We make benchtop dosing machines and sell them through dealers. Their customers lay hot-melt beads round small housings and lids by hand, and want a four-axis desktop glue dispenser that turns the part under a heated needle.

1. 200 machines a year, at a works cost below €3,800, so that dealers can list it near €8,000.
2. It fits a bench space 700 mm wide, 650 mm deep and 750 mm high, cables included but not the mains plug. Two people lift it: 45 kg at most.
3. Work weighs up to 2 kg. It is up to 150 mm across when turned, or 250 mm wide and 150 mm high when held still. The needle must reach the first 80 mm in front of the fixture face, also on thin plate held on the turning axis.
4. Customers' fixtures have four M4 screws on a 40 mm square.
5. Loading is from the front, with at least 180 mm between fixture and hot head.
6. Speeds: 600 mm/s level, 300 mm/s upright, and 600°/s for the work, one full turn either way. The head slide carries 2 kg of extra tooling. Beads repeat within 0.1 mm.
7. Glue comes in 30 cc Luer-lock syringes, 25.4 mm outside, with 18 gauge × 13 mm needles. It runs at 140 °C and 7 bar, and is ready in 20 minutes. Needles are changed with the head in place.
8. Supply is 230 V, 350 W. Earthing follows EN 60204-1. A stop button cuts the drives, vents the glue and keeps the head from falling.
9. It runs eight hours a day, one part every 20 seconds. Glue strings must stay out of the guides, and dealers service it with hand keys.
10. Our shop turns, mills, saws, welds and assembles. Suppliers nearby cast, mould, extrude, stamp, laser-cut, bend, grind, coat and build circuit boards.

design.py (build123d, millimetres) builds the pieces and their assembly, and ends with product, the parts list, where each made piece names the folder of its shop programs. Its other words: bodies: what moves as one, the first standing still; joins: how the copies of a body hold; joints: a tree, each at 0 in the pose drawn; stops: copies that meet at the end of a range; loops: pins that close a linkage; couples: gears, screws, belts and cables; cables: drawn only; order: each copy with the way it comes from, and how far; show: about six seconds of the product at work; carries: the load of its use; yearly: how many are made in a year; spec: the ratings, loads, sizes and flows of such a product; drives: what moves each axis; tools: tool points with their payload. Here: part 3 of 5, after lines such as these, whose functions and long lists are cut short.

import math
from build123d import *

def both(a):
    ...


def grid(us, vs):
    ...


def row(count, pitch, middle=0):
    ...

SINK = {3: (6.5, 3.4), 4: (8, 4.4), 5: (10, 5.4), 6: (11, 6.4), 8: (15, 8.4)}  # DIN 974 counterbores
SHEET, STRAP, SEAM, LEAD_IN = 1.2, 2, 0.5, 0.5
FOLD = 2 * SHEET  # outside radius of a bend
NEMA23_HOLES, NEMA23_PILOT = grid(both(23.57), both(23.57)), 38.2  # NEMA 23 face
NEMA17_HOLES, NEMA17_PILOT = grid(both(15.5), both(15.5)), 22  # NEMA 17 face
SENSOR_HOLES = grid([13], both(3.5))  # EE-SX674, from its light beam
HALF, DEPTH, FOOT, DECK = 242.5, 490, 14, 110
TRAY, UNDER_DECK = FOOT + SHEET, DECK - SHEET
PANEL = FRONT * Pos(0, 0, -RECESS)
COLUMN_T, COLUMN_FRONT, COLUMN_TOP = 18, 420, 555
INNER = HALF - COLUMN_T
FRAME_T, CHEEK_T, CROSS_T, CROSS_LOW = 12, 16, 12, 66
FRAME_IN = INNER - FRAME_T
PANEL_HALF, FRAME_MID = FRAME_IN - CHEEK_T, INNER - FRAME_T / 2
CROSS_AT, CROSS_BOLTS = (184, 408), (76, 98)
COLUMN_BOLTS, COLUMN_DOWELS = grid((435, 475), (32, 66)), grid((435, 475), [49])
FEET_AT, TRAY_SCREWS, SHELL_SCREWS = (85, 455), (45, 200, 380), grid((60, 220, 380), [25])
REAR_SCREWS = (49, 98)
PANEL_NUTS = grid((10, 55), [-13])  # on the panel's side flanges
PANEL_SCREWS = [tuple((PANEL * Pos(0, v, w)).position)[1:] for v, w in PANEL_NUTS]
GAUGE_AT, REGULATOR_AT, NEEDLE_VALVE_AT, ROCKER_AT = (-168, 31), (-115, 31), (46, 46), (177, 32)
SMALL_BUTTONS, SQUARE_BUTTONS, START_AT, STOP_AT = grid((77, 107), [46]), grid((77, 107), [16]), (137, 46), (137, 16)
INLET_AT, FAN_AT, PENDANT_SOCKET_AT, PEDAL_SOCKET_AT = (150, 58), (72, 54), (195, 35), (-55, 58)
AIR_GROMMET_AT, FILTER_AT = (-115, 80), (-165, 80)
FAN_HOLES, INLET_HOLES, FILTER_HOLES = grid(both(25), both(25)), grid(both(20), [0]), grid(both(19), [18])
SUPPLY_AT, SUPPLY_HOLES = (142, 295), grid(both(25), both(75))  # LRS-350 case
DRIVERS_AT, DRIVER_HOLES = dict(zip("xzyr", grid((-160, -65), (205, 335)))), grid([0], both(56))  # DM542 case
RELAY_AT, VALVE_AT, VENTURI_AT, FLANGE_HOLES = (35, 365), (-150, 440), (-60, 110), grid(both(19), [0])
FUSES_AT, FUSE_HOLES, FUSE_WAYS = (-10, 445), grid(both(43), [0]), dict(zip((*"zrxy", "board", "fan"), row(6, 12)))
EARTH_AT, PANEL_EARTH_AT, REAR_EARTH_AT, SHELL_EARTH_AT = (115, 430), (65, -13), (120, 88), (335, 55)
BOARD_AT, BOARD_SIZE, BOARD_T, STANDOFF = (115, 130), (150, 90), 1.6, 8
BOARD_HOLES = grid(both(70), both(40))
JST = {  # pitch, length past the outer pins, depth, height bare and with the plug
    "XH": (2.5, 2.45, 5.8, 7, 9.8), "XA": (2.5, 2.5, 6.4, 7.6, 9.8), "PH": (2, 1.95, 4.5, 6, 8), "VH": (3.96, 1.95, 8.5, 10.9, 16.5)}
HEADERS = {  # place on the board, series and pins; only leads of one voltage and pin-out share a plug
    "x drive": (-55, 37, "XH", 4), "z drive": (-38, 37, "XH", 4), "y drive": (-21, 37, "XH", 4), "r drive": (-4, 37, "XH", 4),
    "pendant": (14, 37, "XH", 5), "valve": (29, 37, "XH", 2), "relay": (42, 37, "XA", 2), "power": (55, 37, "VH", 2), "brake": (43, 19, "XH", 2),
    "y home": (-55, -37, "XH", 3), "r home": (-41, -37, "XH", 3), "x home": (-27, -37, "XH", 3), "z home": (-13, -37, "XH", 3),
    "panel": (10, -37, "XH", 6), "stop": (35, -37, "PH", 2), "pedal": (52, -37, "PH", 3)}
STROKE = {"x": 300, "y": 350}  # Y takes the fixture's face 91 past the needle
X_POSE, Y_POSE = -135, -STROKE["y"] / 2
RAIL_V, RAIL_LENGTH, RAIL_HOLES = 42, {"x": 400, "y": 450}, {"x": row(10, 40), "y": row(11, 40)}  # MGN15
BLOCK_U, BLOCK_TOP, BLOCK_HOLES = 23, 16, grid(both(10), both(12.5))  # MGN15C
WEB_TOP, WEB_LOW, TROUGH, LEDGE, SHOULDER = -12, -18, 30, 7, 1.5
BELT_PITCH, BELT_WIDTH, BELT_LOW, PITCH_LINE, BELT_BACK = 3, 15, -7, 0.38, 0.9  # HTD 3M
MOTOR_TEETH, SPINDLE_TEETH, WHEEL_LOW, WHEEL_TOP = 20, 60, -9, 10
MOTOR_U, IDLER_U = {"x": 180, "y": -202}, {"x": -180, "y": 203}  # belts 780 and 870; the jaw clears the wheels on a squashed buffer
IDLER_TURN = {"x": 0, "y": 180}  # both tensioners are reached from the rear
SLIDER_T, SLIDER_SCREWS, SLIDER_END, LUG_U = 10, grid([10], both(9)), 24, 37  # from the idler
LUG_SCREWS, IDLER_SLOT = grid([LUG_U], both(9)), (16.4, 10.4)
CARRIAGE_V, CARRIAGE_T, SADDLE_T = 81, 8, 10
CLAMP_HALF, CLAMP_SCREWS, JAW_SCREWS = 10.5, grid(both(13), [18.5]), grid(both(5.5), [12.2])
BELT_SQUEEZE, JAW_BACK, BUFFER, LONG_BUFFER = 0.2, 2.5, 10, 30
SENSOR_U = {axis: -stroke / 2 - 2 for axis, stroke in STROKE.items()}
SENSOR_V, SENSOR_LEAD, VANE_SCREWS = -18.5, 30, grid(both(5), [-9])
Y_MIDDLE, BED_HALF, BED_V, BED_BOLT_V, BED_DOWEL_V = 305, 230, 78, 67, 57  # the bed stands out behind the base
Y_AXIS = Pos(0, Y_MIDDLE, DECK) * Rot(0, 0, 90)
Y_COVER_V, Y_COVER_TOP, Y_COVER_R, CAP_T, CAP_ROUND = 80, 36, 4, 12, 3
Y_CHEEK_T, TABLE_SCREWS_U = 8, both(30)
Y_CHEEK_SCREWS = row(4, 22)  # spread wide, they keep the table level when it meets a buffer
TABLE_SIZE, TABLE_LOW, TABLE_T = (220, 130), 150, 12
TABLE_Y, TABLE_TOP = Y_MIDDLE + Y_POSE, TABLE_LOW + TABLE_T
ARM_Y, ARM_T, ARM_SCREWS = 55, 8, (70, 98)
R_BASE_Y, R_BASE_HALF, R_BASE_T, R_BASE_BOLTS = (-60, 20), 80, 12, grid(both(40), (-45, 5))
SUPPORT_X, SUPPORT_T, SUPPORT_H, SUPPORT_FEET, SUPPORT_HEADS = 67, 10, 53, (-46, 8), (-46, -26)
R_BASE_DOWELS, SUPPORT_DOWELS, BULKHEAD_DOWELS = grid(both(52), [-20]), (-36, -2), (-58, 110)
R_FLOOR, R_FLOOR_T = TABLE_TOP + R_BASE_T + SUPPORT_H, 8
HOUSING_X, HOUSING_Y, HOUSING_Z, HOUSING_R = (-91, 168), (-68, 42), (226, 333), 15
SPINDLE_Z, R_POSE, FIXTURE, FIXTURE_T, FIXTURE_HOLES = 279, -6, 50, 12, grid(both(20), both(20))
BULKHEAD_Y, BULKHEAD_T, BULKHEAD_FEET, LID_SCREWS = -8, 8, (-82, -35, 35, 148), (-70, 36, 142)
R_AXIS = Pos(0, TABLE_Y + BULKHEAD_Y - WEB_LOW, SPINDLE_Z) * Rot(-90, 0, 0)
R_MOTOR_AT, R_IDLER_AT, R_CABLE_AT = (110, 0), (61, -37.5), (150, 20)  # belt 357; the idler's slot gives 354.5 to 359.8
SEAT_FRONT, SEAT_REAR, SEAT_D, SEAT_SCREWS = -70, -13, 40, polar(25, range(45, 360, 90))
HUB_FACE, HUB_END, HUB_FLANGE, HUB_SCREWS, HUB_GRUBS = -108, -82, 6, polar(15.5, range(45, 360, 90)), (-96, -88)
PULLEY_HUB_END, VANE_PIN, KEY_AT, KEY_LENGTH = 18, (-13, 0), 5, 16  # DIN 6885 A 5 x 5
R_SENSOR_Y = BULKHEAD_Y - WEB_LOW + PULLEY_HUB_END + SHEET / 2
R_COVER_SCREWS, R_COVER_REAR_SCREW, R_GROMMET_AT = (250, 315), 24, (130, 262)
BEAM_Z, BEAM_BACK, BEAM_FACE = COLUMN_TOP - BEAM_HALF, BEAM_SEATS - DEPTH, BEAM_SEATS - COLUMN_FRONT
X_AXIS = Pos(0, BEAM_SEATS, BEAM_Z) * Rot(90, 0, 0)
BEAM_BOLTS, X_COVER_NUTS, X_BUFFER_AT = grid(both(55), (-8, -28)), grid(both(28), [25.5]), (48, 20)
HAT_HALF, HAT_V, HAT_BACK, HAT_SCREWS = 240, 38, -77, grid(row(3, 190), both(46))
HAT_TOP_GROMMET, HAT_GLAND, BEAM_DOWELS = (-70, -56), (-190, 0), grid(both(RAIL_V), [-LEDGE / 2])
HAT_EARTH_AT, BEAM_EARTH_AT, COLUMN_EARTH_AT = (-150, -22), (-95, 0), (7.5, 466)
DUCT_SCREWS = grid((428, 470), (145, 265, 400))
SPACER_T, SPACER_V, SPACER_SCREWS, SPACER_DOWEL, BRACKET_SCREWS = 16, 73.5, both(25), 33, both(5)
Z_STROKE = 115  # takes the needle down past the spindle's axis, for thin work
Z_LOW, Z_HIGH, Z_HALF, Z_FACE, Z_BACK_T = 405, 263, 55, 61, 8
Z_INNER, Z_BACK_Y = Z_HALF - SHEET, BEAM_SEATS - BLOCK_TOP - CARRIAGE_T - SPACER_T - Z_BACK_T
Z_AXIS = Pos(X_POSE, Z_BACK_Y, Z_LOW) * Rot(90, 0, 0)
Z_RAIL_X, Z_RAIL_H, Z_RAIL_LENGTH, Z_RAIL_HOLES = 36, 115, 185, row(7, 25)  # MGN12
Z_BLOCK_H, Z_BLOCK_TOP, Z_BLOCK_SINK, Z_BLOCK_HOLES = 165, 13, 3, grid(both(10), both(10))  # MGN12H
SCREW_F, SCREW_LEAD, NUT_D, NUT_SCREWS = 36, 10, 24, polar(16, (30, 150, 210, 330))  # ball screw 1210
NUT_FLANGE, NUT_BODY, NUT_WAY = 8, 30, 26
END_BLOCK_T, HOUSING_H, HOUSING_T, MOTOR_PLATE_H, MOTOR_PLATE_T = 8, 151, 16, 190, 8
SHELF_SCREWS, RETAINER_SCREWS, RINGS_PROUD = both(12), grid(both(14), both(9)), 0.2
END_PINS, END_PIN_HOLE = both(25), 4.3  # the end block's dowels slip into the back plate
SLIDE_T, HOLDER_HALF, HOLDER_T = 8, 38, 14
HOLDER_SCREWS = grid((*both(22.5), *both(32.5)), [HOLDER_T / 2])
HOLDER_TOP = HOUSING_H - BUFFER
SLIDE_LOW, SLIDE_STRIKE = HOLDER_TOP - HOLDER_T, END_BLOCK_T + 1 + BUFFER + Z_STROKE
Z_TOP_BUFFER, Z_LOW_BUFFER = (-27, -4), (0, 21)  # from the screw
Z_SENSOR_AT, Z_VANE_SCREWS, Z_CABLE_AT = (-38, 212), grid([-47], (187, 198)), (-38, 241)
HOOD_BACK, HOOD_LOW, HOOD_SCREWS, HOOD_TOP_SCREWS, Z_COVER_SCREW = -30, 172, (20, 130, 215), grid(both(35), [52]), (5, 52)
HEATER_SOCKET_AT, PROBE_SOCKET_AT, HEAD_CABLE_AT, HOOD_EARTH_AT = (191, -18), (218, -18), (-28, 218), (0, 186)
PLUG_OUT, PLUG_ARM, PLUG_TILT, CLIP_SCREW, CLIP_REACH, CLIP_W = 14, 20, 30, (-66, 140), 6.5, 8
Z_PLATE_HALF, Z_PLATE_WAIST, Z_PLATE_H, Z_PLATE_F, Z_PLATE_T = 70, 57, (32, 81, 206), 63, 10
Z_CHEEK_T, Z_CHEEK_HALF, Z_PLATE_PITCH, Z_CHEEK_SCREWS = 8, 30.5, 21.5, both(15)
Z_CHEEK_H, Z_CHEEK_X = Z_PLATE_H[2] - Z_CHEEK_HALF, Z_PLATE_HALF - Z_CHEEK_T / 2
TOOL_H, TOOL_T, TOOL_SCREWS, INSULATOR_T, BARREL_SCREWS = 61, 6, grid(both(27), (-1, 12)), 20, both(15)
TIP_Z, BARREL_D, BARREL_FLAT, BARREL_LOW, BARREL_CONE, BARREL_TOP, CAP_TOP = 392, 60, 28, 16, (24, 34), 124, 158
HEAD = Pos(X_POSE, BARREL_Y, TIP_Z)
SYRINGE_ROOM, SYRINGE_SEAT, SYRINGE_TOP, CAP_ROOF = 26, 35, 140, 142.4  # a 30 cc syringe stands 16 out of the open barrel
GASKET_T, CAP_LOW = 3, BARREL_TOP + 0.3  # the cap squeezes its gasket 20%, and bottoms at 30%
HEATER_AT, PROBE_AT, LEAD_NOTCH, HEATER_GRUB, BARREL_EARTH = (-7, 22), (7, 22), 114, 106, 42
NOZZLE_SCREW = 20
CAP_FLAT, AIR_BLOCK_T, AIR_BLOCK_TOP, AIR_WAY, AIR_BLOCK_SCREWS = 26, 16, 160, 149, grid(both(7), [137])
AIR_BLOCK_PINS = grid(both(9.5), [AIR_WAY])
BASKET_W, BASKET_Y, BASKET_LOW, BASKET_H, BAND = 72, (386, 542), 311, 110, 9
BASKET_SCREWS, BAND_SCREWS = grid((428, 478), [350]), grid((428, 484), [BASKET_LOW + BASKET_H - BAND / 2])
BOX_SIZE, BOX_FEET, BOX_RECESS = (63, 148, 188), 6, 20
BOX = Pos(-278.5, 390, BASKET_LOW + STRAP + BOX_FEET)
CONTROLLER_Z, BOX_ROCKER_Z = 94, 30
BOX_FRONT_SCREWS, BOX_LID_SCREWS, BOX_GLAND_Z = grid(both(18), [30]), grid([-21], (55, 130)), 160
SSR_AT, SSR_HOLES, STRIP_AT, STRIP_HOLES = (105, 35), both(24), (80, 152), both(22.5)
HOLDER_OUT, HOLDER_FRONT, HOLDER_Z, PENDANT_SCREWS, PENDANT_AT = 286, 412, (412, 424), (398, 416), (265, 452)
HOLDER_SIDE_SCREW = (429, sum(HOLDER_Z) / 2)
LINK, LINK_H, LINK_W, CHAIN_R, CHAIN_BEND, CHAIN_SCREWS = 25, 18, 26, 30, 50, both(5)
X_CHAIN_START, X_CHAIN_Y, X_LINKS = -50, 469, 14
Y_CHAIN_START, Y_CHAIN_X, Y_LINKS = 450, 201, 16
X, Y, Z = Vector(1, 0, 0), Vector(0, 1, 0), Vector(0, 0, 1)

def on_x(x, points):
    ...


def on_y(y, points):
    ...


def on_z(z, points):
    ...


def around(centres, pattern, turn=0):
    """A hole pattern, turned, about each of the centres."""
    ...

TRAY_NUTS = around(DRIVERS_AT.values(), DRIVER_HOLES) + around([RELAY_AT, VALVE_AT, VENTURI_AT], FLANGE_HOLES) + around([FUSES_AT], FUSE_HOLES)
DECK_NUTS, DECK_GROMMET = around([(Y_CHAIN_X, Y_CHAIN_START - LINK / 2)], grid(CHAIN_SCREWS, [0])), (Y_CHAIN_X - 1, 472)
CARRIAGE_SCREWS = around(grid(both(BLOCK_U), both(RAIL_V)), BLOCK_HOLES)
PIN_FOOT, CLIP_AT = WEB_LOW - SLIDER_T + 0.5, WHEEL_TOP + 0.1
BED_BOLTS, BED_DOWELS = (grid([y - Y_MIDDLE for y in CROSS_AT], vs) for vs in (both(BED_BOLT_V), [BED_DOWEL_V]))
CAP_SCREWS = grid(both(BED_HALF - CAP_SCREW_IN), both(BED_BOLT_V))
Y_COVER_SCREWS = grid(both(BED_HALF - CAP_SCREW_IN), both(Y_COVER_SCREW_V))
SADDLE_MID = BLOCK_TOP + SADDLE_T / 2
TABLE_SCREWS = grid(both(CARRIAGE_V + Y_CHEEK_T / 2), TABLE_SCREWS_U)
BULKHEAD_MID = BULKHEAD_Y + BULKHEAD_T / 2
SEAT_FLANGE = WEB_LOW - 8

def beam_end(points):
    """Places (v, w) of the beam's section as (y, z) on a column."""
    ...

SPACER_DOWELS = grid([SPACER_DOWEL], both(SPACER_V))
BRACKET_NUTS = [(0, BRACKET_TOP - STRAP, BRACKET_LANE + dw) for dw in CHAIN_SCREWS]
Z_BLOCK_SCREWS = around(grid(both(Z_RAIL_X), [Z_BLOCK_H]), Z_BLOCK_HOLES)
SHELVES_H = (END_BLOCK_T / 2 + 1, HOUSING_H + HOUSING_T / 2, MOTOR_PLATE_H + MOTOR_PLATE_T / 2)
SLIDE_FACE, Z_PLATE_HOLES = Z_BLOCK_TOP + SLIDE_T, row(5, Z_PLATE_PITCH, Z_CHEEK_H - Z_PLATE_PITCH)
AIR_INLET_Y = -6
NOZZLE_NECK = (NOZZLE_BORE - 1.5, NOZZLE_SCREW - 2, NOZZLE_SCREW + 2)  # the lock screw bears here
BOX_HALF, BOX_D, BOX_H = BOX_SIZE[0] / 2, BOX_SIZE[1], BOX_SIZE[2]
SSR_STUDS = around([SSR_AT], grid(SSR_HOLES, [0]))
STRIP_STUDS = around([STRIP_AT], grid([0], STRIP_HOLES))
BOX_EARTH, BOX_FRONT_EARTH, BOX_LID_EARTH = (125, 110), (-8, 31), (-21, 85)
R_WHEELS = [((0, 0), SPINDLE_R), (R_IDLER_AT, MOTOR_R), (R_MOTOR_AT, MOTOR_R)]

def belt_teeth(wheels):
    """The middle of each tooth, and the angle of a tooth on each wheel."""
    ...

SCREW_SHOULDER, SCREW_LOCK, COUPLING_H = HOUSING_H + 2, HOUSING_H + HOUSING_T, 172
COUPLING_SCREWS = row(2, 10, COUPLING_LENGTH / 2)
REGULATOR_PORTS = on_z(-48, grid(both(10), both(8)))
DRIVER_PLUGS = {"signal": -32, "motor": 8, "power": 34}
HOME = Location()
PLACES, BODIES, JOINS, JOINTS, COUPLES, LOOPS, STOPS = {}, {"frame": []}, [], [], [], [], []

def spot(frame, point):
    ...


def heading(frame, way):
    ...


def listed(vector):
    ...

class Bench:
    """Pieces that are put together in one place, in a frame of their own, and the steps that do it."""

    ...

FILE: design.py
def joint(name, kind, on, moves, frame, at, axis, **more):
    JOINTS.append({"name": name, "type": kind, "on": on, "moves": moves, "at": listed(spot(frame, at)), "axis": listed(heading(frame, axis)), **more})


def stop(axis, at, buffer, slide):
    STOPS.append({"joint": axis, "at": at, "between": [slide, *buffer]})


def fit_motor(bench, axis, at, plug, phase):
    """A NEMA 23 motor with its pulley, screwed to the web from the far side."""
    rotor = f"{axis} rotor"
    motor = Bench(f"{axis} motor", bench.frame * Pos(*at), rotor)
    case, shaft = motor.unit([("Motor stator", Pos(0, 0, WEB_LOW) * Rot(0, 0, plug), bench.body), ("Motor rotor", Pos(0, 0, WEB_LOW) * Rot(0, 0, phase))], Z)
    motor.work_on(motor.frame * Rot(0, 0, phase), rotor)
    pulley = motor.put("Motor pulley", HOME, Z, 30)
    motor.screws("Set", 4, 6, [(9.5, 0, WHEEL_LOW - 3)], X)
    bench.mount(motor, -Z, 50)
    bench.screws("Cap", 4, 10, on_z(WEB_LOW - 5, around([at], NEMA23_HOLES)), -Z)
    joint(rotor, "hinge", bench.body, rotor, motor.frame, (0, 0, WEB_LOW), Z)
    return [case, shaft], pulley


def fit_idler(bench, axis, at, turn, phase):
    """An idler on two bearings; a jack screw pushes its slider until the belt is taut."""
    web, body, wheel = bench.frame, bench.body, f"{axis} idler"
    bench.work_on(web * Pos(*at) * Rot(0, 0, turn), body)
    slider = Bench(f"{axis} slider", bench.frame, body)
    plate = slider.put("Idler slider", Pos(0, 0, WEB_LOW), Z)
    pin = slider.put("Idler pin", HOME, Z, 20, join=(plate, "press"))
    bench.mount(slider, -Z, 50)
    bench.screws("Cap", 4, 16, on_z(WEB_LOW - SLIDER_T, SLIDER_SCREWS), -Z)
    bench.put("Jack lug", Pos(LUG_U, 0, WEB_LOW), -Z)
    bench.screws("Cap", 4, 16, on_z(WEB_LOW - SLIDER_T, LUG_SCREWS), -Z)
    bench.screws("Cap", 4, 25, [(SLIDER_END + 25, 0, WEB_LOW - SLIDER_T / 2)], X)
    idler = Bench(wheel, bench.frame, wheel)
    rim = idler.put("Idler", Rot(0, 0, phase - turn), Z)
    _, lower = idler.bearing("685", Pos(0, 0, WHEEL_LOW), -Z, body, wheel)
    idler.put("Idler sleeve", Pos(0, 0, WHEEL_LOW + 5), Z, body=body)
    _, upper = idler.bearing("685", Pos(0, 0, WHEEL_TOP - 5), Z, body, wheel)
    JOINS.extend([ring, rim, "press"] for ring in (lower, upper))
    bench.mount(idler, Z, 40)
    bench.put("E clip", Pos(0, 0, CLIP_AT) * Rot(0, 0, 180), X, 10, join=(pin, "snap"))
    joint(wheel, "hinge", body, wheel, bench.frame, (0, 0, 0), Z)
    bench.work_on(web, body)
    return rim


def fit_sensor(bench, at):
    bench.put("Home sensor", at, heading(at, Z))
    bench.screws("Cap", 3, 8, [spot(at, p) for p in on_z(3, SENSOR_HOLES)], heading(at, Z))


def fit_belt(bench, piece):
    belt = bench.copy(piece)
    bench.steps.append({"put": [belt], "in_place": "wound"})  # an endless belt, rolled over the flanges with the idler slack
    return belt


def belt_axis(axis, frame, profile, guide, loop, plate, thickness, pose, body):
    bench = Bench(f"{axis} axis", frame)
    bed = bench.put(profile, HOME, Z)
    bench.several("Web grommet", [(SENSOR_U[axis] + SENSOR_LEAD, SENSOR_V, WEB_LOW)], -Z, join=(bed, "snap"))
    for v in both(RAIL_V):
        _, *blocks = bench.unit([(guide, Pos(0, v)), *[(f"{guide} block", Pos(pose + u, v), body) for u in both(BLOCK_U)]], Z)
        bench.screws("Cap", 3, 12, on_z(5.5, grid(RAIL_HOLES[axis][5:], [v])), Z)
        bench.screws("Cap", 3, 12, on_z(5.5, grid(RAIL_HOLES[axis][:5], [v])), Z)
        bench.push_aside(blocks, X * 250)
    joint(axis, "slide", "frame", body, frame, (pose, 0, BLOCK_TOP), X, range=[end - pose for end in both(STROKE[axis] / 2)])
    idler = fit_idler(bench, axis, (IDLER_U[axis], 0), IDLER_TURN[axis], 0)
    motor, pulley = fit_motor(bench, axis, (MOTOR_U[axis], 0), 90, 0)
    fit_sensor(bench, Pos(SENSOR_U[axis], SENSOR_V, WEB_TOP))
    belt = fit_belt(bench, loop)
    bench.work_on(frame * Pos(pose, 0), body)
    clamp = bench.put("Belt clamp", HOME, Z)
    bench.put("Belt jaw", HOME, Z)
    bench.screws("Button", 3, 12, on_y(JAW_BACK, JAW_SCREWS), -Y)
    bench.push_aside([name for name in BODIES[body] if name.startswith(f"{guide} block")], X * 100)
    carriage = Bench(body, bench.frame, body)
    carriage.put(plate, Pos(0, 0, BLOCK_TOP), Z)
    carriage.put("Home vane", Pos(0, 0, BLOCK_TOP), -Z)
    carriage.screws("Button", 3, 6, on_z(BLOCK_TOP - SHEET, VANE_SCREWS), -Z)
    bench.mount(carriage, Z, 50)
    bench.work_on(carriage.frame, body)
    bench.screws("Cap", 3, thickness, on_z(BLOCK_TOP + thickness - SINK[3][1], CARRIAGE_SCREWS), Z)
    bench.screws("Cap", 4, 12, on_z(BLOCK_TOP + thickness - SINK[4][1], CLAMP_SCREWS), Z)
    COUPLES.append({"follows": f"{axis} rotor", "drive": axis, "ratio": -360 / (MOTOR_TEETH * BELT_PITCH), "between": [pulley, clamp], "belt": belt})
    COUPLES.append({"follows": f"{axis} idler", "drive": f"{axis} rotor", "ratio": 1, "between": [idler, pulley], "belt": belt})
    return bench, motor


def chain_pins(count, reach):
    """The pins of a cable chain that starts at (0, 0), runs out, turns up and back, and ends at reach."""
    def track(s, bend):
        a = min(max((s - bend) / CHAIN_R, 0), math.pi)
        return min(s, bend) + CHAIN_R * math.sin(a) - max(s - bend - math.pi * CHAIN_R, 0), CHAIN_R * (1 - math.cos(a))

    bend = (count * LINK - math.pi * CHAIN_R + reach) / 2
    for _ in range(6):
        s, pins = 0, [(0, 0)]
        for _ in range(count):
            for _ in range(8):
                s += LINK - math.dist(track(s, bend), pins[-1])
            pins.append(track(s, bend))
        bend += (reach - pins[-1][0]) / 2
    return pins, [math.degrees(math.atan2(b[1] - a[1], b[0] - a[0])) for a, b in zip(pins, pins[1:])]


class Chain:
    """A cable chain from the frame to a moving body, link by link."""

    def __init__(self, bench, axis, frame, count, reach, body):
        self.count, self.reach = count, reach
        pins, self.angles = chain_pins(count, reach)
        self.bodies = ["frame", *(f"{axis} chain {k}" for k in range(1, count - 1)), body]
        self.links = [frame * Pos(*pin) * Rot(0, 0, angle) for pin, angle in zip(pins, self.angles)]
        for k, flip in ((0, HOME), (-1, Rot(180, 0, 0))):
            bench.work_on(self.links[k] * flip, self.bodies[k])
            bench.put("Chain end", HOME, Y, 25)
            bench.screws("Button", 3, 6, on_y(2 - LINK_H / 2, grid([LINK / 2], CHAIN_SCREWS)), Y)
        for k in range(1, count - 1):
            bench.work_on(self.links[k], self.bodies[k])
            bench.steps.append({"put": [bench.copy("Chain link")], "in_place": "opened"})  # its cheeks spring over the pins of the link before
            bent = round(self.angles[k] - self.angles[k - 1], 2)
            joint(self.bodies[k], "hinge", self.bodies[k - 1], self.bodies[k], self.links[k], (0, 0, 0), Z, range=[-bent, CHAIN_BEND - bent], limp=True)
        LOOPS.append({"between": self.bodies[-2:], "at": listed(self.links[-1].position), "axis": listed(heading(frame, Z))})

    def pose(self, move):
        now, drawn = chain_pins(self.count, self.reach + move)[1], self.angles
        return {self.bodies[k]: round(now[k] - now[k - 1] - drawn[k] + drawn[k - 1], 5) for k in range(1, self.count - 1)}

    def lane(self, inward, across):
        return [[body, listed(spot(link, (LINK / 2, inward, across))), listed(heading(link, X))] for body, link in zip(self.bodies, self.links)]


def fit_column(name, side):
    line.work_on(HOME, "frame")
    line.put(name, Pos(side * INNER, 0), X * side)
    line.screws("Cap", 8, 20, on_x(side * (HALF - SINK[8][1]), COLUMN_BOLTS), X * side)


def header_piece(series, pins):
    return f"Header {pins} pin" if series == "XH" else f"Header {series} {pins} pin"


# Frame and left column
line = Bench("machine")
for y in CROSS_AT:
    line.put("Cross member", Pos(0, y), Z)
for side in both(1):
    out = X * side
    side_frame = line.put("Side frame", Pos(side * FRAME_MID - FRAME_T / 2, 0), out)
    line.screws("Cap", 6, 25, on_x(side * INNER, grid(CROSS_AT, CROSS_BOLTS)), out)
    line.several("Dowel 6x20", on_x(side * (FRAME_IN + 2), COLUMN_DOWELS), out, join=(side_frame, "press"))  # dowels are m6 in H7, drawn at the nominal size
fit_column("Column left", -1)

# Tray with the electrics and the valves
tray = Bench("tray")
pan = tray.put("Tray", HOME, Z)
tray.clinch(3, pan, on_z(FOOT, TRAY_NUTS), -Z)
for side in both(1):
    tray.clinch(4, pan, on_x(side * (HALF - FOLD), SHELL_SCREWS), X * -side)
tray.several("Standoff", on_z(FOOT, around([BOARD_AT], BOARD_HOLES)), Z, join=(pan, "press"))
tray.several("Stud", on_z(FOOT, [EARTH_AT]), Z, join=(pan, "press"))
tray.earth(Pos(*EARTH_AT, TRAY))
tray.put("Power supply", Pos(*SUPPLY_AT, TRAY), Z)
tray.several("Spacer washer", on_z(FOOT, around([SUPPLY_AT], SUPPLY_HOLES)), -Z)  # screws may enter the supply 3 deep at most
tray.screws("Button", 4, 6, on_z(FOOT - 2, around([SUPPLY_AT], SUPPLY_HOLES)), -Z)
for name, at in (*(("Stepper driver", at) for at in DRIVERS_AT.values()), ("Stop relay", RELAY_AT), ("Fuse block", FUSES_AT),
                 ("Solenoid valve", VALVE_AT), ("Venturi", VENTURI_AT)):
    tray.put(name, Pos(*at, TRAY), Z)
tray.screws("Button", 3, 8, on_z(TRAY + 3, TRAY_NUTS), Z)
card = Bench("board", Pos(*BOARD_AT, FOOT + STANDOFF))
board = card.put("Motion board", HOME, Z)

for x, y, series, pins in HEADERS.values():  # each header is one piece with its plug
    card.put(header_piece(series, pins), Pos(x, y, BOARD_T), Z, join=(board, "solder"))
tray.work_on(card.frame, "frame")
tray.mount(card, Z)
tray.screws("Button", 3, 6, on_z(BOARD_T, BOARD_HOLES), Z)
line.mount(tray, -Z)
line.screws("Button", 4, 10, on_z(FOOT, grid(both(FRAME_MID), TRAY_SCREWS)), -Z)
line.several("Foot", on_z(0, grid(both(FRAME_MID), FEET_AT)), -Z, turn=Rot(180, 0, 0))

# Y axis
y_axis, Y_MOTOR = belt_axis("y", Y_AXIS, "Y bed", "Y rail", "Y belt", "Y saddle", SADDLE_T, Y_POSE, "table")
y_axis.work_on(Y_AXIS, "frame")
y_axis.dowels("Y bed-1", on_z(-LEDGE, BED_DOWELS), Z)
line.mount(y_axis, Z)
line.work_on(Y_AXIS, "frame")
line.screws("Cap", 5, 16, on_z(0, BED_BOLTS), Z)

# Front panel
panel = Bench("panel", PANEL)
face = panel.put("Panel", HOME, Z)
for side in both(1):
    panel.clinch(4, face, on_x(side * (PANEL_HALF - SHEET), PANEL_NUTS), X * -side)
panel.several("Stud", on_x(PANEL_HALF, [PANEL_EARTH_AT]), -X, join=(face, "press"))
PANEL_EARTH = Pos(PANEL_HALF - SHEET, *PANEL_EARTH_AT) * Rot(0, -90, 180)
panel.earth(PANEL_EARTH)
panel.work_on(PANEL * Pos(*GAUGE_AT), "frame")
gauge, dial, pointer, glass = panel.unit([("Gauge case", Rot(0, 0, 90)), ("Gauge dial", HOME), ("Gauge pointer", Rot(0, 0, 225)), ("Gauge glass", HOME)], Z)
JOINS += [[glass, gauge, "press"], [pointer, gauge, "press"]]  # fixed as the gauge is sold
panel.put("Gauge clamp", Rot(0, 0, 90), -Z)
panel.screws("Button", 3, 6, on_z(-23.2, grid([0], both(13))), -Z)
panel.work_on(PANEL, "frame")
for name, nut, at in (("Regulator", "Regulator nut", REGULATOR_AT), ("Needle valve", "Panel nut M12", NEEDLE_VALVE_AT)):
    panel.put(name, Pos(*at), -Z)
    panel.put(nut, Pos(*at), Z)
BUTTONS = [*(("Small button", 12, at) for at in SMALL_BUTTONS), *(("Square button", 16, at) for at in SQUARE_BUTTONS), ("Start button", 16, START_AT), ("Stop button", 16, STOP_AT)]
panel.several("Stop ring", on_z(0, [STOP_AT]), Z, join=(face, "glue"))
for name, d, at in BUTTONS:
    panel.unit([(name, Pos(*at)), (name + " cap", Pos(*at))], Z)
    panel.several(f"Panel nut M{d}", on_z(-SHEET, [at]), -Z, 40)
switch, _ = panel.unit([("Mains switch", Pos(*ROCKER_AT)), ("Mains rocker", Pos(*ROCKER_AT))], Z)
JOINS.append([switch, face, "snap"])
line.work_on(HOME, "frame")
for side in both(1):
    line.put("Panel cheek", Pos(side * (PANEL_HALF + CHEEK_T / 2) - CHEEK_T / 2, 0), -Y, 80)
line.mount(panel, -Y)
for side in both(1):
    line.screws("Cap", 4, 35, on_x(side * INNER, PANEL_SCREWS), X * side)

# Shell
shell = Bench("shell")
deck = shell.put("Shell", HOME, Z)
shell.clinch(3, deck, on_z(UNDER_DECK, DECK_NUTS), -Z)
shell.several("Stud", on_x(HALF, [SHELL_EARTH_AT]), -X, join=(deck, "press"))
SHELL_EARTH = Pos(HALF - SHEET, *SHELL_EARTH_AT) * Rot(0, -90, 0)
shell.earth(SHELL_EARTH)
line.mount(shell, -Y, path=[[0, 0, 3], [0, -DEPTH - 10, 0]])
for side in both(1):
    line.screws("Button", 4, 6, on_x(side * HALF, SHELL_SCREWS), X * side)
line.grommet(deck, (*DECK_GROMMET, DECK), Z)

# Y covers and table
for name, turn, end in zip(("Y end cap", "Y rear cap"), (180, 0), both(STROKE["y"] / 2)):
    cap = Bench(f"y end cap {turn}", Y_AXIS * Rot(0, 0, turn) * Pos(BED_HALF, 0))
    cap.put(name, HOME, Z)
    stop("y", end - Y_POSE, cap.several("Y buffer", [(0, 0, SADDLE_MID)], -X), "Y saddle-1")
    line.mount(cap, heading(cap.frame, X), 40)
line.work_on(Y_AXIS, "frame")
line.screws("Cap", 4, 12, on_z(6, CAP_SCREWS), Z)
line.put("Y cover", HOME, Z)
line.screws("Button", 3, 6, on_z(Y_COVER_TOP, Y_COVER_SCREWS), Z)
for turn in (0, 180):
    line.work_on(Y_AXIS * Pos(Y_POSE, 0) * Rot(0, 0, turn) * Pos(0, CARRIAGE_V), "table")
    line.put("Y cheek", HOME, Y)
    line.screws("Cap", 4, 12, on_y(Y_CHEEK_T - SINK[4][1], grid(Y_CHEEK_SCREWS, [SADDLE_MID])), Y)
TABLE = Pos(0, TABLE_Y)
line.work_on(TABLE, "table")
line.put("Table", Pos(0, 0, TABLE_LOW), Z)
line.screws("Cap", 4, 16, on_z(TABLE_TOP - SINK[4][1], TABLE_SCREWS), Z)
line.put("Chain arm", Pos(0, ARM_Y, TABLE_TOP), Z)
line.screws("Cap", 4, 12, on_z(TABLE_TOP + ARM_T - SINK[4][1], grid(ARM_SCREWS, [ARM_Y])), Z)
Y_CHAIN = Chain(line, "y", Pos(Y_CHAIN_X, Y_CHAIN_START, DECK + LINK_H / 2) * Rot(0, 0, -90) * Rot(90, 0, 0), Y_LINKS,
                Y_CHAIN_START - TABLE_Y - ARM_Y - LINK / 2, "table")

# R axis
stand = Bench("r stand", TABLE, "table")
r_base = stand.put("R base", Pos(0, 0, TABLE_TOP), Z)
stand.dowels(r_base, on_z(TABLE_TOP, R_BASE_DOWELS) + on_z(TABLE_TOP + R_BASE_T, grid(both(SUPPORT_X), SUPPORT_DOWELS)), Z)
for x in both(SUPPORT_X):
    stand.dowels(stand.put("R support", Pos(x, 0, TABLE_TOP + R_BASE_T), Z), [(x, SUPPORT_DOWELS[0], R_FLOOR)], Z)
stand.screws("Cap", 5, 16, on_z(TABLE_TOP + SINK[5][1], grid(both(SUPPORT_X), SUPPORT_FEET)), -Z)
line.work_on(TABLE, "table")
line.mount(stand, Z)
line.screws("Cap", 6, 16, on_z(TABLE_TOP + R_BASE_T - SINK[6][1], R_BASE_BOLTS), Z)
rotary, TURNED = Bench("r axis", R_AXIS, "table"), R_AXIS * Rot(0, 0, R_POSE)
bulkhead = rotary.put("R bulkhead", HOME, Z)
rotary.several("Bulkhead grommet", on_z(WEB_LOW, [R_CABLE_AT]), -Z, join=(bulkhead, "snap"))
cartridge = Bench("spindle", R_AXIS, "table")
seat = cartridge.put("Bearing seat", HOME, Z)
_, front_ring = cartridge.bearing("6002", Pos(0, 0, SEAT_FRONT), -Z, "spindle", "table")
cartridge.put("Bearing sleeve", HOME, Z, body="spindle")
_, rear_ring = cartridge.bearing("6002", Pos(0, 0, SEAT_REAR - 9), Z, "spindle", "table")
JOINS += [[ring, seat, "press"] for ring in (front_ring, rear_ring)]
cartridge.work_on(TURNED, "spindle")
cartridge.put("Spindle", HOME, -Z, 110)
cartridge.put("Spindle spacer", HOME, Z)
cartridge.put("Key", Pos(4.5, 0, KEY_AT), X)
rotary.mount(cartridge, -Z)
rotary.screws("Cap", 4, 16, on_z(SEAT_FLANGE, SEAT_SCREWS), -Z)
joint("r", "hinge", "table", "spindle", R_AXIS, (0, 0, SEAT_FRONT), Z, range=[-360, 360])
_, idler_phase, motor_phase = belt_teeth(R_WHEELS)[1]
r_idler = fit_idler(rotary, "r", R_IDLER_AT, 90, idler_phase)
R_MOTOR, r_pinion = fit_motor(rotary, "r", R_MOTOR_AT, 0, motor_phase)
rotary.work_on(TURNED, "spindle")
r_wheel = rotary.put("Spindle pulley", HOME, Z)
rotary.several("Dowel 3x16", on_z(PULLEY_HUB_END - 14, [VANE_PIN]), Z, join=(r_wheel, "press"))
rotary.put("R vane", Pos(0, 0, PULLEY_HUB_END), Z)
rotary.put("Locknut M12", Pos(0, 0, PULLEY_HUB_END + SHEET), Z)
rotary.work_on(R_AXIS, "table")
r_belt = fit_belt(rotary, "R belt")
COUPLES.append({"follows": "r rotor", "drive": "r", "ratio": SPINDLE_TEETH / MOTOR_TEETH, "between": [r_pinion, r_wheel], "belt": r_belt})
COUPLES.append({"follows": "r idler", "drive": "r rotor", "ratio": 1, "between": [r_idler, r_pinion], "belt": r_belt})
floor = Bench("r floor", TABLE, "table")
floor.dowels(floor.put("R floor", Pos(0, 0, R_FLOOR), Z), on_z(R_FLOOR + R_FLOOR_T, grid(BULKHEAD_DOWELS, [BULKHEAD_MID])), -Z)
R_SENSOR = Pos(0, R_SENSOR_Y, R_FLOOR + R_FLOOR_T)
fit_sensor(floor, R_SENSOR)
rotary.work_on(TABLE, "table")
rotary.mount(floor, -Z)
rotary.screws("Cap", 4, 12, on_z(R_FLOOR + SINK[4][1], grid(BULKHEAD_FEET, [BULKHEAD_MID])), -Z)
line.mount(rotary, Z)
line.screws("Cap", 5, 16, on_z(R_FLOOR + R_FLOOR_T, grid(both(SUPPORT_X), SUPPORT_HEADS)), Z)
for name, x, way in zip(("R cover left", "R cover right"), HOUSING_X, (-X, X)):
    cover = line.put(name, HOME, way, 180)
    line.screws("Button", 3, 8, on_x(x, grid([BULKHEAD_MID], R_COVER_SCREWS)), way)
line.screws("Button", 3, 8, on_y(HOUSING_Y[1], grid(both(R_COVER_REAR_SCREW), [R_FLOOR + R_FLOOR_T / 2])), Y)
line.grommet(cover, *on_y(HOUSING_Y[1], [R_GROMMET_AT]), Y)
line.put("R lid", Pos(0, 0, HOUSING_Z[1]), Z)
line.screws("Button", 3, 8, on_z(HOUSING_Z[1], grid(LID_SCREWS, [BULKHEAD_MID])), Z)
chuck = Bench("fixture", TURNED, "spindle")
chuck.put("Fixture plate", Pos(0, 0, HUB_FACE), Z)
chuck.put("Fixture hub", HOME, Z)
chuck.screws("Cap", 4, 12, on_z(HUB_FACE + HUB_FLANGE, HUB_SCREWS), Z)
line.work_on(TURNED, "spindle")
line.mount(chuck, -Z)
line.screws("Set", 4, 6, on_x(11, grid([0], HUB_GRUBS)), X)

# X axis
x_axis, X_MOTOR = belt_axis("x", X_AXIS, "Beam", "Rail", "Axis belt", "X carriage", CARRIAGE_T, X_POSE, "carriage")
BEAM_EARTH, HAT_EARTH = Pos(*BEAM_EARTH_AT, WEB_LOW) * Rot(180, 0, 90), Pos(*HAT_EARTH_AT, HAT_BACK + SHEET) * Rot(0, 0, 180)
COLUMN_EARTH = Pos(-INNER - COLUMN_EARTH_AT[0], DEPTH, COLUMN_EARTH_AT[1]) * Rot(-90, 0, -90)
x_axis.work_on(X_AXIS, "frame")
x_axis.earth(BEAM_EARTH, stud=False)
for side in both(1):
    x_axis.dowels("Beam-1", on_x(side * INNER, BEAM_DOWELS), X * side)
line.work_on(HOME, "frame")
line.earth(COLUMN_EARTH, stud=False)
line.mount(x_axis, X, 30)
line.screws("Cap", 6, 25, on_x(SINK[6][1] - HALF, beam_end(BEAM_BOLTS)), -X)
fit_column("Column right", 1)
line.screws("Cap", 6, 25, on_x(HALF - SINK[6][1], beam_end(BEAM_BOLTS)), X)
for side in both(1):
    line.put("Duct cover", Pos(side * (INNER - SHEET / 2) - SHEET / 2, 0), -Y)
    line.several("Toothed washer M3", on_x(side * (INNER - SHEET), DUCT_SCREWS), X * -side)  # they bite through the coat, and earth the cover
    line.screws("Button", 3, 8, on_x(side * (INNER - SHEET - 0.4), DUCT_SCREWS), X * -side)
line.work_on(X_AXIS, "frame")
front = Bench("beam cover", X_AXIS)
fascia = front.put("Beam front cover", HOME, Z)
for side in both(1):
    stop("x", side * STROKE["x"] / 2 - X_POSE, line.several("Long buffer", on_x(side * INNER, [X_BUFFER_AT]), X * -side, 10), "X carriage-1")
    front.clinch(3, fascia, on_x(side * (INNER - SHEET), X_COVER_NUTS), X * -side)
line.mount(front, Z)
for side in both(1):
    line.screws("Cap", 3, 20, on_x(side * (HALF - SINK[3][1]), X_COVER_NUTS), X * side)
trunk = Bench("beam rear cover", X_AXIS)
hat = trunk.put("Beam rear cover", HOME, -Z)
trunk.gland((*HAT_GLAND, HAT_BACK), -Z)
trunk.several("Stud", on_z(HAT_BACK, [HAT_EARTH_AT]), Z, join=(hat, "press"))
trunk.earth(HAT_EARTH)
line.mount(trunk, -Z)
line.screws("Button", 3, 6, on_z(BEAM_BACK - SHEET, HAT_SCREWS), -Z)
line.grommet(hat, *on_y(HAT_V, [HAT_TOP_GROMMET]), Y)

# Rear panel
line.work_on(HOME, "frame")
rear = Bench("rear panel", Pos(0, DEPTH + SHEET))
back = rear.put("Rear panel", Pos(0, -SHEET), Y)
rear.clinch(3, back, on_y(-SHEET, around([INLET_AT], INLET_HOLES) + around([FILTER_AT], FILTER_HOLES)), -Y)
rear.several("Stud", on_y(0, [REAR_EARTH_AT]), -Y, join=(back, "press"))
REAR_EARTH = Pos(*on_y(-SHEET, [REAR_EARTH_AT])) * Rot(90, 0, 0)
rear.earth(REAR_EARTH)
rear.put("Mains inlet", Pos(*on_y(0, [INLET_AT])) * Rot(-90, 0, 180), Y)
rear.screws("Button", 3, 8, on_y(3, around([INLET_AT], INLET_HOLES)), Y)
rear.put("Air filter", Pos(*on_y(0, [FILTER_AT])), Y)
rear.screws("Button", 3, 6, on_y(2, around([FILTER_AT], FILTER_HOLES)), Y)
rear.put("Fan", Pos(*on_y(-SHEET, [FAN_AT])) * Rot(90, 0, 0), -Y)
rear.screws("Cap", 4, 25, on_y(0, around([FAN_AT], FAN_HOLES)), Y)
rear.several("Nut M4", on_y(-SHEET - 20, around([FAN_AT], FAN_HOLES)), -Y)
rear.several("Socket", on_y(0, [PENDANT_SOCKET_AT, PEDAL_SOCKET_AT]), Y)
rear.several("Panel nut M16", on_y(-SHEET, [PENDANT_SOCKET_AT, PEDAL_SOCKET_AT]), -Y)
rear.grommet(back, *on_y(0, [AIR_GROMMET_AT]), Y)
line.mount(rear, Y)
line.screws("Button", 4, 8, on_y(DEPTH + SHEET, grid(both(HALF - COLUMN_T / 2), REAR_SCREWS)), Y)

# Z axis
SCREW = Pos(X_POSE, Z_BACK_Y - SCREW_F, Z_LOW)
lift = Bench("z axis", Z_AXIS, "carriage")
lift.put("Z back plate", HOME, Z)
for x in both(Z_RAIL_X):
    _, *blocks = lift.unit([("Z rail", Pos(x, Z_RAIL_H) * Rot(0, 0, 90)), ("Z rail block", Pos(x, Z_BLOCK_H) * Rot(0, 0, 90), "head")], Z)
    for places in (Z_RAIL_HOLES[:4], Z_RAIL_HOLES[4:]):
        lift.screws("Cap", 3, 10, [(x, Z_RAIL_H + h, 3.5) for h in places], Z)
    lift.push_aside(blocks, Y * -Z_STROKE)
fit_sensor(lift, Pos(*Z_SENSOR_AT) * Rot(0, 0, 90))
lift.work_on(Z_AXIS, "head")
slide = lift.put("Z slide", Pos(0, 0, Z_BLOCK_TOP), Z)
lift.screws("Cap", 3, 8, on_z(SLIDE_FACE - Z_BLOCK_SINK, Z_BLOCK_SCREWS), Z)
lift.put("Z vane", Pos(0, 0, SLIDE_FACE), Z)
lift.screws("Button", 3, 6, on_z(SLIDE_FACE + SHEET, Z_VANE_SCREWS), Z)
feed, flange_up = Bench("z screw", SCREW, "head"), Pos(0, 0, HOLDER_TOP) * Rot(0, 180, 0)
ball_screw, ball_nut = feed.unit([("Ball screw", HOME, "z rotor"), ("Ball nut", flange_up)], Z)
feed.put("Nut holder", flange_up, -Z, 160)
feed.screws("Cap", 4, 12, on_z(HOLDER_TOP + NUT_FLANGE - SINK[4][1], NUT_SCREWS), Z)
support = Bench("z support", SCREW, "carriage")
housing = support.put("Z bearing block", Pos(0, 0, HOUSING_H), Z)
for h in (SCREW_SHOULDER, SCREW_SHOULDER + 7):
    _, outer = support.bearing("708", Pos(0, 0, h), Z, "z rotor", "carriage")
    JOINS.append([outer, housing, "press"])
support.put("Bearing retainer", Pos(0, 0, SCREW_LOCK), Z)
support.screws("Cap", 3, 8, on_z(SCREW_LOCK + STRAP, RETAINER_SCREWS), Z)
stop("z", 0, support.several("Buffer", on_z(HOUSING_H, [Z_TOP_BUFFER]), -Z), "Nut holder-1")
feed.mount(support, Z)
feed.work_on(SCREW, "z rotor")
feed.put("Locknut M8", Pos(0, 0, SCREW_LOCK), Z)
coupling = feed.put("Coupling", Pos(0, 0, COUPLING_H), Z, join=(ball_screw, "clamp"))
tail = Bench("z end", SCREW, "carriage")
tail.dowels(tail.put("Z end block", HOME, Z), on_y(SCREW_F - 1, grid(END_PINS, SHELVES_H[:1])), Y)  # they end 1 short of the back plate's rear face
stop("z", -Z_STROKE, tail.several("Buffer", on_z(END_BLOCK_T + 1, [Z_LOW_BUFFER]), Z), slide)
lift.mount(tail, Z)
lift.mount(feed, Z, path=[[0, -5, 0], [0, 0, 20], [0, -100, 0]])
lift.screws("Cap", 4, 30, on_z(2 * SCREW_F - SLIDE_FACE - SINK[4][1], around([(0, SLIDE_LOW)], HOLDER_SCREWS)), Z)
drive, shaft_down = Bench("z motor", SCREW, "carriage"), Pos(0, 0, MOTOR_PLATE_H + MOTOR_PLATE_T) * Rot(0, 180, 0)
drive.put("Z motor plate", Pos(0, 0, MOTOR_PLATE_H), Z)
Z_MOTOR = drive.unit([("Z motor stator", shaft_down), ("Z motor rotor", shaft_down, "z rotor")], Z)
drive.screws("Cap", 3, 12, on_z(MOTOR_PLATE_H, NEMA17_HOLES), -Z)
lift.mount(drive, Y)
lift.work_on(Z_AXIS, "carriage")
lift.screws("Cap", 4, 12, on_z(SINK[4][1] - Z_BACK_T, grid(SHELF_SCREWS, SHELVES_H)), -Z)
lift.work_on(SCREW, "z rotor")
lift.screws("Cap", 3, 10, [(3, -6.2, COUPLING_H + h) for h in COUPLING_SCREWS], X)
JOINS.append([coupling, Z_MOTOR[1], "clamp"])
lift.work_on(Z_AXIS, "carriage")
apron = Bench("z cover", Z_AXIS, "carriage")
apron.clinch(3, apron.put("Z front cover", HOME, Z), on_y(Z_HIGH - FOLD, HOOD_TOP_SCREWS), -Y)
lift.mount(apron, Z)
bonnet = Bench("z hood", Z_AXIS, "carriage")
hood = bonnet.put("Z hood", HOME, Y)
bonnet.several("Stud", on_z(HOOD_BACK, [HOOD_EARTH_AT]), Z, join=(hood, "press"))
HOOD_EARTH = Pos(*HOOD_EARTH_AT, HOOD_BACK + SHEET) * Rot(0, 0, 180)
bonnet.earth(HOOD_EARTH)
HEAD_SOCKETS = {name: Pos(-Z_HALF, *at) * Rot(0, -90, PLUG_TILT - 90) for name, at in (("Heater", HEATER_SOCKET_AT), ("Probe", PROBE_SOCKET_AT))}
for name, at in HEAD_SOCKETS.items():
    bonnet.put(f"{name} socket", at, -X)
    bonnet.several("Panel nut M12", [at.position + X * SHEET], X)
for at in (Z_CABLE_AT, HEAD_CABLE_AT):
    bonnet.grommet(hood, (*at, HOOD_BACK), -Z)
lift.mount(bonnet, Y, 280)
lift.screws("Button", 3, 6, on_y(Z_HIGH, HOOD_TOP_SCREWS), Y)
for side in both(1):
    lift.screws("Button", 3, 6, on_x(side * Z_HALF, [Z_COVER_SCREW, *grid(HOOD_SCREWS, [-Z_BACK_T / 2])]), X * side)
for turn in (0, 180):
    lift.work_on(Z_AXIS * Pos(0, Z_CHEEK_H) * Rot(0, 0, turn) * Pos(Z_CHEEK_X, 0), "head")
    lift.put("Z cheek", HOME, X)
    lift.screws("Cap", 4, 10, on_x(Z_CHEEK_T / 2 - SINK[4][1], grid(Z_CHEEK_SCREWS, [Z_BLOCK_TOP + SLIDE_T / 2])), X)
joint("z", "slide", "carriage", "head", Z_AXIS, (0, Z_BLOCK_H, Z_BLOCK_TOP), Y, range=[-Z_STROKE, 0])
joint("z rotor", "hinge", "carriage", "z rotor", SCREW, (0, 0, SCREW_SHOULDER), Z)
COUPLES.append({"follows": "z rotor", "drive": "z", "ratio": -360 / SCREW_LEAD, "between": [ball_screw, ball_nut], "unit": True})
line.work_on(X_AXIS * Pos(X_POSE, 0, BLOCK_TOP), "carriage")
for v, pin in zip(both(SPACER_V), line.several("Dowel 4x28", on_z(2, SPACER_DOWELS), Z, join=("X carriage-1", "press"))):
    JOINS.append([pin, line.put("Carriage spacer", Pos(0, v, CARRIAGE_T), Z), "press"])
line.mount(lift, Z)
line.screws("Cap", 5, 30, on_z(0, grid(SPACER_SCREWS, both(SPACER_V))), -Z)
outrigger = Bench("chain bracket", line.frame, "carriage")
outrigger.clinch(3, outrigger.put("Chain bracket", HOME, -Z), BRACKET_NUTS, -Y)
line.mount(outrigger, -Z, 60)
line.screws("Button", 4, 8, on_z(-STRAP, grid(BRACKET_SCREWS, [SPACER_V])), -Z)
X_CHAIN = Chain(line, "x", Pos(X_CHAIN_START, X_CHAIN_Y, COLUMN_TOP + LINK_H / 2) * Rot(90, 0, 0), X_LINKS, X_POSE - LINK / 2 - X_CHAIN_START, "carriage")

# Glue head
head = Bench("head", HEAD, "head")
head.put("Barrel", HOME, Z)
head.put("Nozzle", HOME, -Z)
head.screws("Button", 3, 12, [(NOZZLE_NECK[0] / 2 + 12, 0, NOZZLE_SCREW)], X)
head.earth(Pos(0, BARREL_FLAT, BARREL_EARTH) * Rot(-90, 0, 180), stud=False)
for name, (x, y), d in (("Heater", HEATER_AT, 6), ("Probe", PROBE_AT, 4)):
    head.put(name, Pos(x, y, LEAD_NOTCH), Z, 90)
    head.screws("Set", 3, 4, [(x, y + d / 2 + 3.98, HEATER_GRUB)], Y)
TOOL_FACE = Z_PLATE_F + Z_PLATE_T
head.work_on(Z_AXIS * Pos(0, TOOL_H, TOOL_FACE), "head")
head.put("Insulator", Pos(0, 0, TOOL_T), -Z)
head.put("Tool plate", HOME, -Z)
head.screws("Cap", 5, 35, on_z(0, grid([0], BARREL_SCREWS)), -Z)
head.put("Z plate", Pos(0, -TOOL_H, -Z_PLATE_T), -Z)
head.screws("Cap", 4, 10, on_z(SINK[4][1] - Z_PLATE_T, TOOL_SCREWS), -Z)
LEAD_CLIP = Z_AXIS * Pos(*CLIP_SCREW, Z_PLATE_F) * Rot(180, 0, 0)
head.work_on(LEAD_CLIP, "head")
head.put("Cable clip", HOME, Z)
head.screws("Button", 3, 6, [(0, 0, 0.8)], Z)
line.work_on(Z_AXIS, "head")
line.mount(head, Z)
line.screws("Cap", 4, 16, on_z(TOOL_FACE - SINK[4][1], grid(both(Z_CHEEK_X), row(2, 2 * Z_PLATE_PITCH, Z_CHEEK_H))), Z)
for name, at in HEAD_SOCKETS.items():
    line.put(f"{name} plug", at, -X, 20, "carriage")
line.work_on(HEAD, "head")
charge = Bench("syringe", HEAD, "head")
charge.unit([("Syringe", HOME), ("Syringe piston", Pos(0, 0, 110))], Z)
charge.put("Needle", HOME, -Z)
line.mount(charge, Z, 145)
lid = Bench("barrel cap", HEAD, "head")
barrel_cap = lid.put("Barrel cap", HOME, Z)
lid.put("Cap gasket", Pos(0, 0, CAP_ROOF - GASKET_T), -Z, join=(barrel_cap, "snap"))
lid.several("Dowel 3x16", on_y(6 - CAP_FLAT, AIR_BLOCK_PINS), -Y, join=(barrel_cap, "press"))
inlet = Bench("air block", HEAD * Pos(0, -CAP_FLAT), "head")
inlet.put("Air block", HOME, -Y)
inlet.several("O ring", [(0, -0.6, AIR_WAY)], Y)
inlet.put("Air fitting", Pos(0, AIR_INLET_Y, AIR_BLOCK_TOP), Z)
lid.mount(inlet, -Y)
lid.screws("Cap", 4, 16, on_y(SINK[4][1] - CAP_FLAT - AIR_BLOCK_T, AIR_BLOCK_SCREWS), -Y)
line.mount(lid, Z)

# Heater box and pendant
line.work_on(HOME, "frame")
basket = line.put("Basket", Pos(-HALF, 0, BASKET_LOW), -X)
line.screws("Button", 4, 10, on_x(-HALF - STRAP, BASKET_SCREWS), -X)
line.screws("Button", 3, 8, on_x(-HALF - STRAP, BAND_SCREWS), -X)
box = Bench("heater box", BOX)
case = box.put("Heater case", HOME, Z)
box.several("Stud", on_x(BOX_HALF, [*SSR_STUDS, *STRIP_STUDS, BOX_EARTH]), -X, join=(case, "press"))
box.put("Solid state relay", Pos(BOX_HALF - SHEET, *SSR_AT) * Rot(0, -90, 90), -X)
box.several("Nut M4", on_x(BOX_HALF - SHEET - 3, SSR_STUDS), -X)
box.put("Terminal strip", Pos(BOX_HALF - SHEET, *STRIP_AT) * Rot(0, -90, 0), -X)
box.several("Nut M4", on_x(BOX_HALF - SHEET - 4, STRIP_STUDS), -X)
box.earth(Pos(BOX_HALF - SHEET, *BOX_EARTH) * Rot(0, -90, 0))
box.gland((0, BOX_D, BOX_GLAND_Z), Y)
FRONT_EARTH, LID_EARTH = (Pos(*at, FOLD) * Rot(0, 0, 90) for at in (BOX_FRONT_EARTH, BOX_LID_EARTH))
for name, nuts, tag, way in (("Heater front", BOX_FRONT_SCREWS, FRONT_EARTH, -Y), ("Heater lid", BOX_LID_SCREWS, LID_EARTH, -X)):
    wall = Bench(name.lower(), BOX)
    sheet = wall.put(name, HOME, Z)
    wall.clinch(3, sheet, on_z(FOLD, nuts), Z)
    wall.clinch(3, sheet, on_z(BOX_H - FOLD, nuts), -Z)
    wall.several("Stud", [tag.position - Z * SHEET], Z, join=(sheet, "press"))
    wall.earth(tag)
    box.mount(wall, way)
    box.screws("Button", 3, 6, on_z(0, nuts), -Z)
    box.screws("Button", 3, 6, on_z(BOX_H, nuts), Z)
box_feet = box.several("Box foot", on_z(0, grid(both(20), (12, 112))), -Z, join=(case, "glue"), turn=Rot(180, 0, 0))
box.work_on(BOX * Pos(0, BOX_RECESS) * Rot(90, 0, 0), "frame")
for parts in ([("Temperature controller", Pos(0, CONTROLLER_Z)), ("Controller display", Pos(4, CONTROLLER_Z, 6))],
              [(name, Pos(0, BOX_ROCKER_Z) * Rot(0, 0, 90)) for name in ("Heater switch", "Heater rocker")]):
    JOINS.append([box.unit(parts, Z, 110)[0], "Heater front-1", "snap"])
line.mount(box, Z, 130)
JOINS += [[foot, basket, "rests"] for foot in box_feet]
holder = line.put("Pendant holder", Pos(HALF, 0), X)
line.screws("Button", 4, 10, on_y(DEPTH + STRAP, grid([HALF - COLUMN_T / 2], PENDANT_SCREWS)), Y)
line.screws("Button", 4, 10, on_x(HALF + STRAP, [HOLDER_SIDE_SCREW]), X)
line.several("Socket cap", on_y(DEPTH + SHEET, [PEDAL_SOCKET_AT]), Y)
line.several("Pendant plug", on_y(DEPTH + SHEET, [PENDANT_SOCKET_AT]), Y)
line.work_on(Pos(*PENDANT_AT, HOLDER_Z[1]), "frame")
pendant, *_ = line.unit([("Pendant", HOME), ("Pendant screen", Pos(18, 0, 52) * Rot(0, 90, 0)),
                         *[("Pendant grip", Pos(0, side * 46, 51) * Rot(-side * 90, 0, 0)) for side in both(1)]], Z, 160)
JOINS.append([pendant, holder, "rests"])


CABLES, LOOM, LOOP_Z = [], 58, 480
BLACK, GREY, BROWN, BLUE, EARTH, RED, TUBE = (f"{colour} plastic" for colour in ("black", "#d8d8d8", "brown", "blue", "#7fb82e", "red", "#e4e4dc"))

def laid(d, *corners, body="frame", frame=HOME):
    """A run from corner to corner, each corner rounded to over three diameters."""
    points = [spot(frame, c) for c in corners]
    ways = [(b - a).normalized() for a, b in zip(points, points[1:])]
    run = [(points[0], ways[0])]
    for corner, a, b in zip(points[1:], ways, ways[1:]):
        reach = 3.3 * d * math.tan(math.radians(a.get_angle(b)) / 2)
        run += [(corner - a * reach, a), (corner + b * reach, b)]
    run.append((points[-1], ways[-1]))
    return [[body, listed(p), listed(way)] for p, way in run]


def cable(d, finish, *runs):
    CABLES.append({"d": d, "finish": finish, "through": [point for run in runs for point in run]})


def wire(d, finish, *corners, **where):
    cable(d, finish, laid(d, *corners, **where))


def pair(d, *corners):
    """Both leads of a load, side by side."""
    for finish, side in ((RED, -1), (BLACK, 1)):
        first, *between, last = (Vector(c) + X * side * 0.6 * d for c in corners)
        wire(d, finish, first, *(c + Z * side * 0.6 * d for c in between), last)


def rising(at, offset, height, level=LOOM):
    """A terminal on a unit on the tray, and the point over it in the loom."""
    x, y = at[0] + offset[0], at[1] + offset[1]
    return [(x, y, TRAY + height), (x, y, level)]


def header(name, pitches=0):
    """A plug on the board, so many pitches from its middle."""
    x, y, series, _ = HEADERS[name]
    pitch, *_, mated = JST[series]
    return rising(BOARD_AT, (x + pitches * pitch, y), STANDOFF - SHEET + BOARD_T + mated, LOOM - 4)


def driver(axis, plug):
    return rising(DRIVERS_AT[axis], (33, DRIVER_PLUGS[plug]), 24, LOOM + {"signal": -4, "power": 0, "motor": 4}[plug])


def supply(k):
    """Terminals 0 to 2 are +24 V, 3 to 5 are 0 V, then earth, neutral and live."""
    return rising(SUPPLY_AT, (row(9, 9.5)[k], 98), 20)


def fuse(way, end=-1):
    """The fused tab of a way, or with end = 1 the feed of its bus bar."""
    return rising(FUSES_AT, (FUSE_WAYS[way], end * 16), 22)


def behind(at, offset, depth):
    """A terminal or port behind the front panel, and a point straight behind it."""
    return [spot(PANEL, (at[0] + offset[0], at[1] + offset[1], -depth - more)) for more in (0, 14)]


def over(point, y):
    return point[0], y, point[2]


# Mains and earth
INLET_END = DEPTH + SHEET - 40
for finish, dx, k in ((BROWN, 5, 8), (BLUE, -5, 7)):
    wire(2.5, finish, (INLET_AT[0] + dx, INLET_END, 52), (INLET_AT[0] + dx, 425, 52), (198 + dx, 380, 52), (198 + dx, 130, 52), *behind(ROCKER_AT, (dx, 4), 26)[::-1])
    wire(2.5, finish, *behind(ROCKER_AT, (dx, -4), 26), over(supply(k)[1], 130), *supply(k)[::-1])
wire(2.5, EARTH, (INLET_AT[0], INLET_END, 64), (INLET_AT[0], INLET_END - 14, 64), *(spot(rear.frame * REAR_EARTH, (11.5, 2, z)) for z in (53, 8)))
wire(2.5, EARTH, *(spot(rear.frame * REAR_EARTH, (11.5, -2, z)) for z in (8, 40)), *rising(EARTH_AT, (11.5, 2), 8, 64)[::-1])
wire(2.5, EARTH, *rising(EARTH_AT, (11.5, -2), 8), *supply(6)[::-1])
wire(2.5, EARTH, *rising(EARTH_AT, (13, 0), 8, 48), (207, 415, 48), (207, 130, 48), *(spot(PANEL * PANEL_EARTH, (x, 0, 5)) for x in (34, 14)))
wire(2.5, EARTH, *rising(EARTH_AT, (10, 0), 8, 51), (185, 420, 51), *(spot(SHELL_EARTH, (11.5, 0, z)) for z in (55, 8)))

# 24 V, stop circuit and signals
wire(3.5, RED, *supply(0), *rising(RELAY_AT, (6, 16), 29)[::-1])
wire(3.5, BLACK, *supply(3), (supply(3)[1][0], 355, LOOM), *rising(RELAY_AT, (-6, 16), 29)[::-1])
wire(3.5, RED, *supply(1), over(supply(1)[1], 412), *fuse("fan", 1)[::-1])
wire(3.5, RED, *rising(RELAY_AT, (-8, -16), 29), (-20, 380, LOOM), *fuse("y", 1)[::-1])
for finish, side, to_board, to_fan in ((RED, -1, fuse("board"), fuse("fan")), (BLACK, 1, supply(4), supply(5))):
    wire(2, finish, *to_board, over(to_board[1], 240), *header("power", side / 2)[::-1])
    wire(1.5, finish, *to_fan, (FAN_AT[0] + side, 445, FAN_AT[1]), (FAN_AT[0] + side, DEPTH - 20, FAN_AT[1]))
pair(1.8, *header("relay"), over(header("relay")[1], 215), *rising(RELAY_AT, (0, 0), 29)[::-1])
pair(1.8, *header("valve"), over(header("valve")[1], 205), (-100, 400, LOOM - 4), *rising(VALVE_AT, (0, 26), 24, LOOM - 4)[::-1])
for axis, dx in zip("zrxy", row(4, 5)):
    for finish, side, source in ((RED, -1, fuse(axis)), (BLACK, 1, rising(RELAY_AT, (5 + dx / 2, -16), 29))):
        wire(2.2, finish, *source, *(Vector(p) + Y * side * 2.5 for p in driver(axis, "power")[::-1]))
    start = header(f"{axis} drive")
    wire(3, GREY, *start, over(start[1], 200 + dx), *driver(axis, "signal")[::-1])
*KEYS, COMMON = (header("panel", k) for k in row(6, 1))
for (name, d, at), pins in zip(BUTTONS, [*((key, COMMON) for key in KEYS), [header("stop", k) for k in row(2, 1)]]):
    for finish, dx, (pin, _) in zip((GREY, BLACK), both(1.5), pins):
        lug, tail = (spot(PANEL, (at[0] + dx, at[1], -depth)) for depth in (28, 36))
        wire(1.5, finish, lug, tail, (tail.X, tail.Y + 6, 76 + dx), (*pin[:2], 76 + dx), pin)
for name, (x, z), turn in (("pendant", PENDANT_SOCKET_AT, (190, 415)), ("pedal", PEDAL_SOCKET_AT, (-50, 300))):
    wire(3, GREY, (x, DEPTH + SHEET - 14, z), (x, 455, z), (*turn, LOOM - 4), *header(name)[::-1])
PLUG_TAIL = Vector(PENDANT_SOCKET_AT[0], DEPTH + SHEET + 34, PENDANT_SOCKET_AT[1])
wire(5, BLACK, (*PENDANT_AT, HOLDER_Z[1] - 144), (*PENDANT_AT, 255), (PENDANT_AT[0] - 10, DEPTH + 15, 245), (HALF - 12, DEPTH + 45, 235),
     (HALF - 12, PLUG_TAIL.Y + 22, 110), PLUG_TAIL + Y * 22, PLUG_TAIL)

# Air
GAUGE_PORT, IN_PORT, BLEED_PORT, OUT_PORT = (behind(REGULATOR_AT, p, 48) for p in REGULATOR_PORTS)
VALVE_OUT, VALVE_IN, VALVE_VENT = (rising(VALVE_AT, (dx, 0), 27) for dx in row(3, 9.5))
FILTER_Y = DEPTH + SHEET + 15
wire(4, TUBE, (FILTER_AT[0] + 24, FILTER_Y, FILTER_AT[1]), *on_y(FILTER_Y, [AIR_GROMMET_AT]), *on_y(460, [AIR_GROMMET_AT]), (-115, 425, LOOM), (-115, 135, LOOM), *IN_PORT[::-1])
wire(4, TUBE, *GAUGE_PORT, spot(PANEL, (*GAUGE_AT, -62)), spot(PANEL, (*GAUGE_AT, -40)))
wire(4, TUBE, *OUT_PORT, (-105, 135, LOOM), (-105, 380, LOOM), *VALVE_IN[::-1])
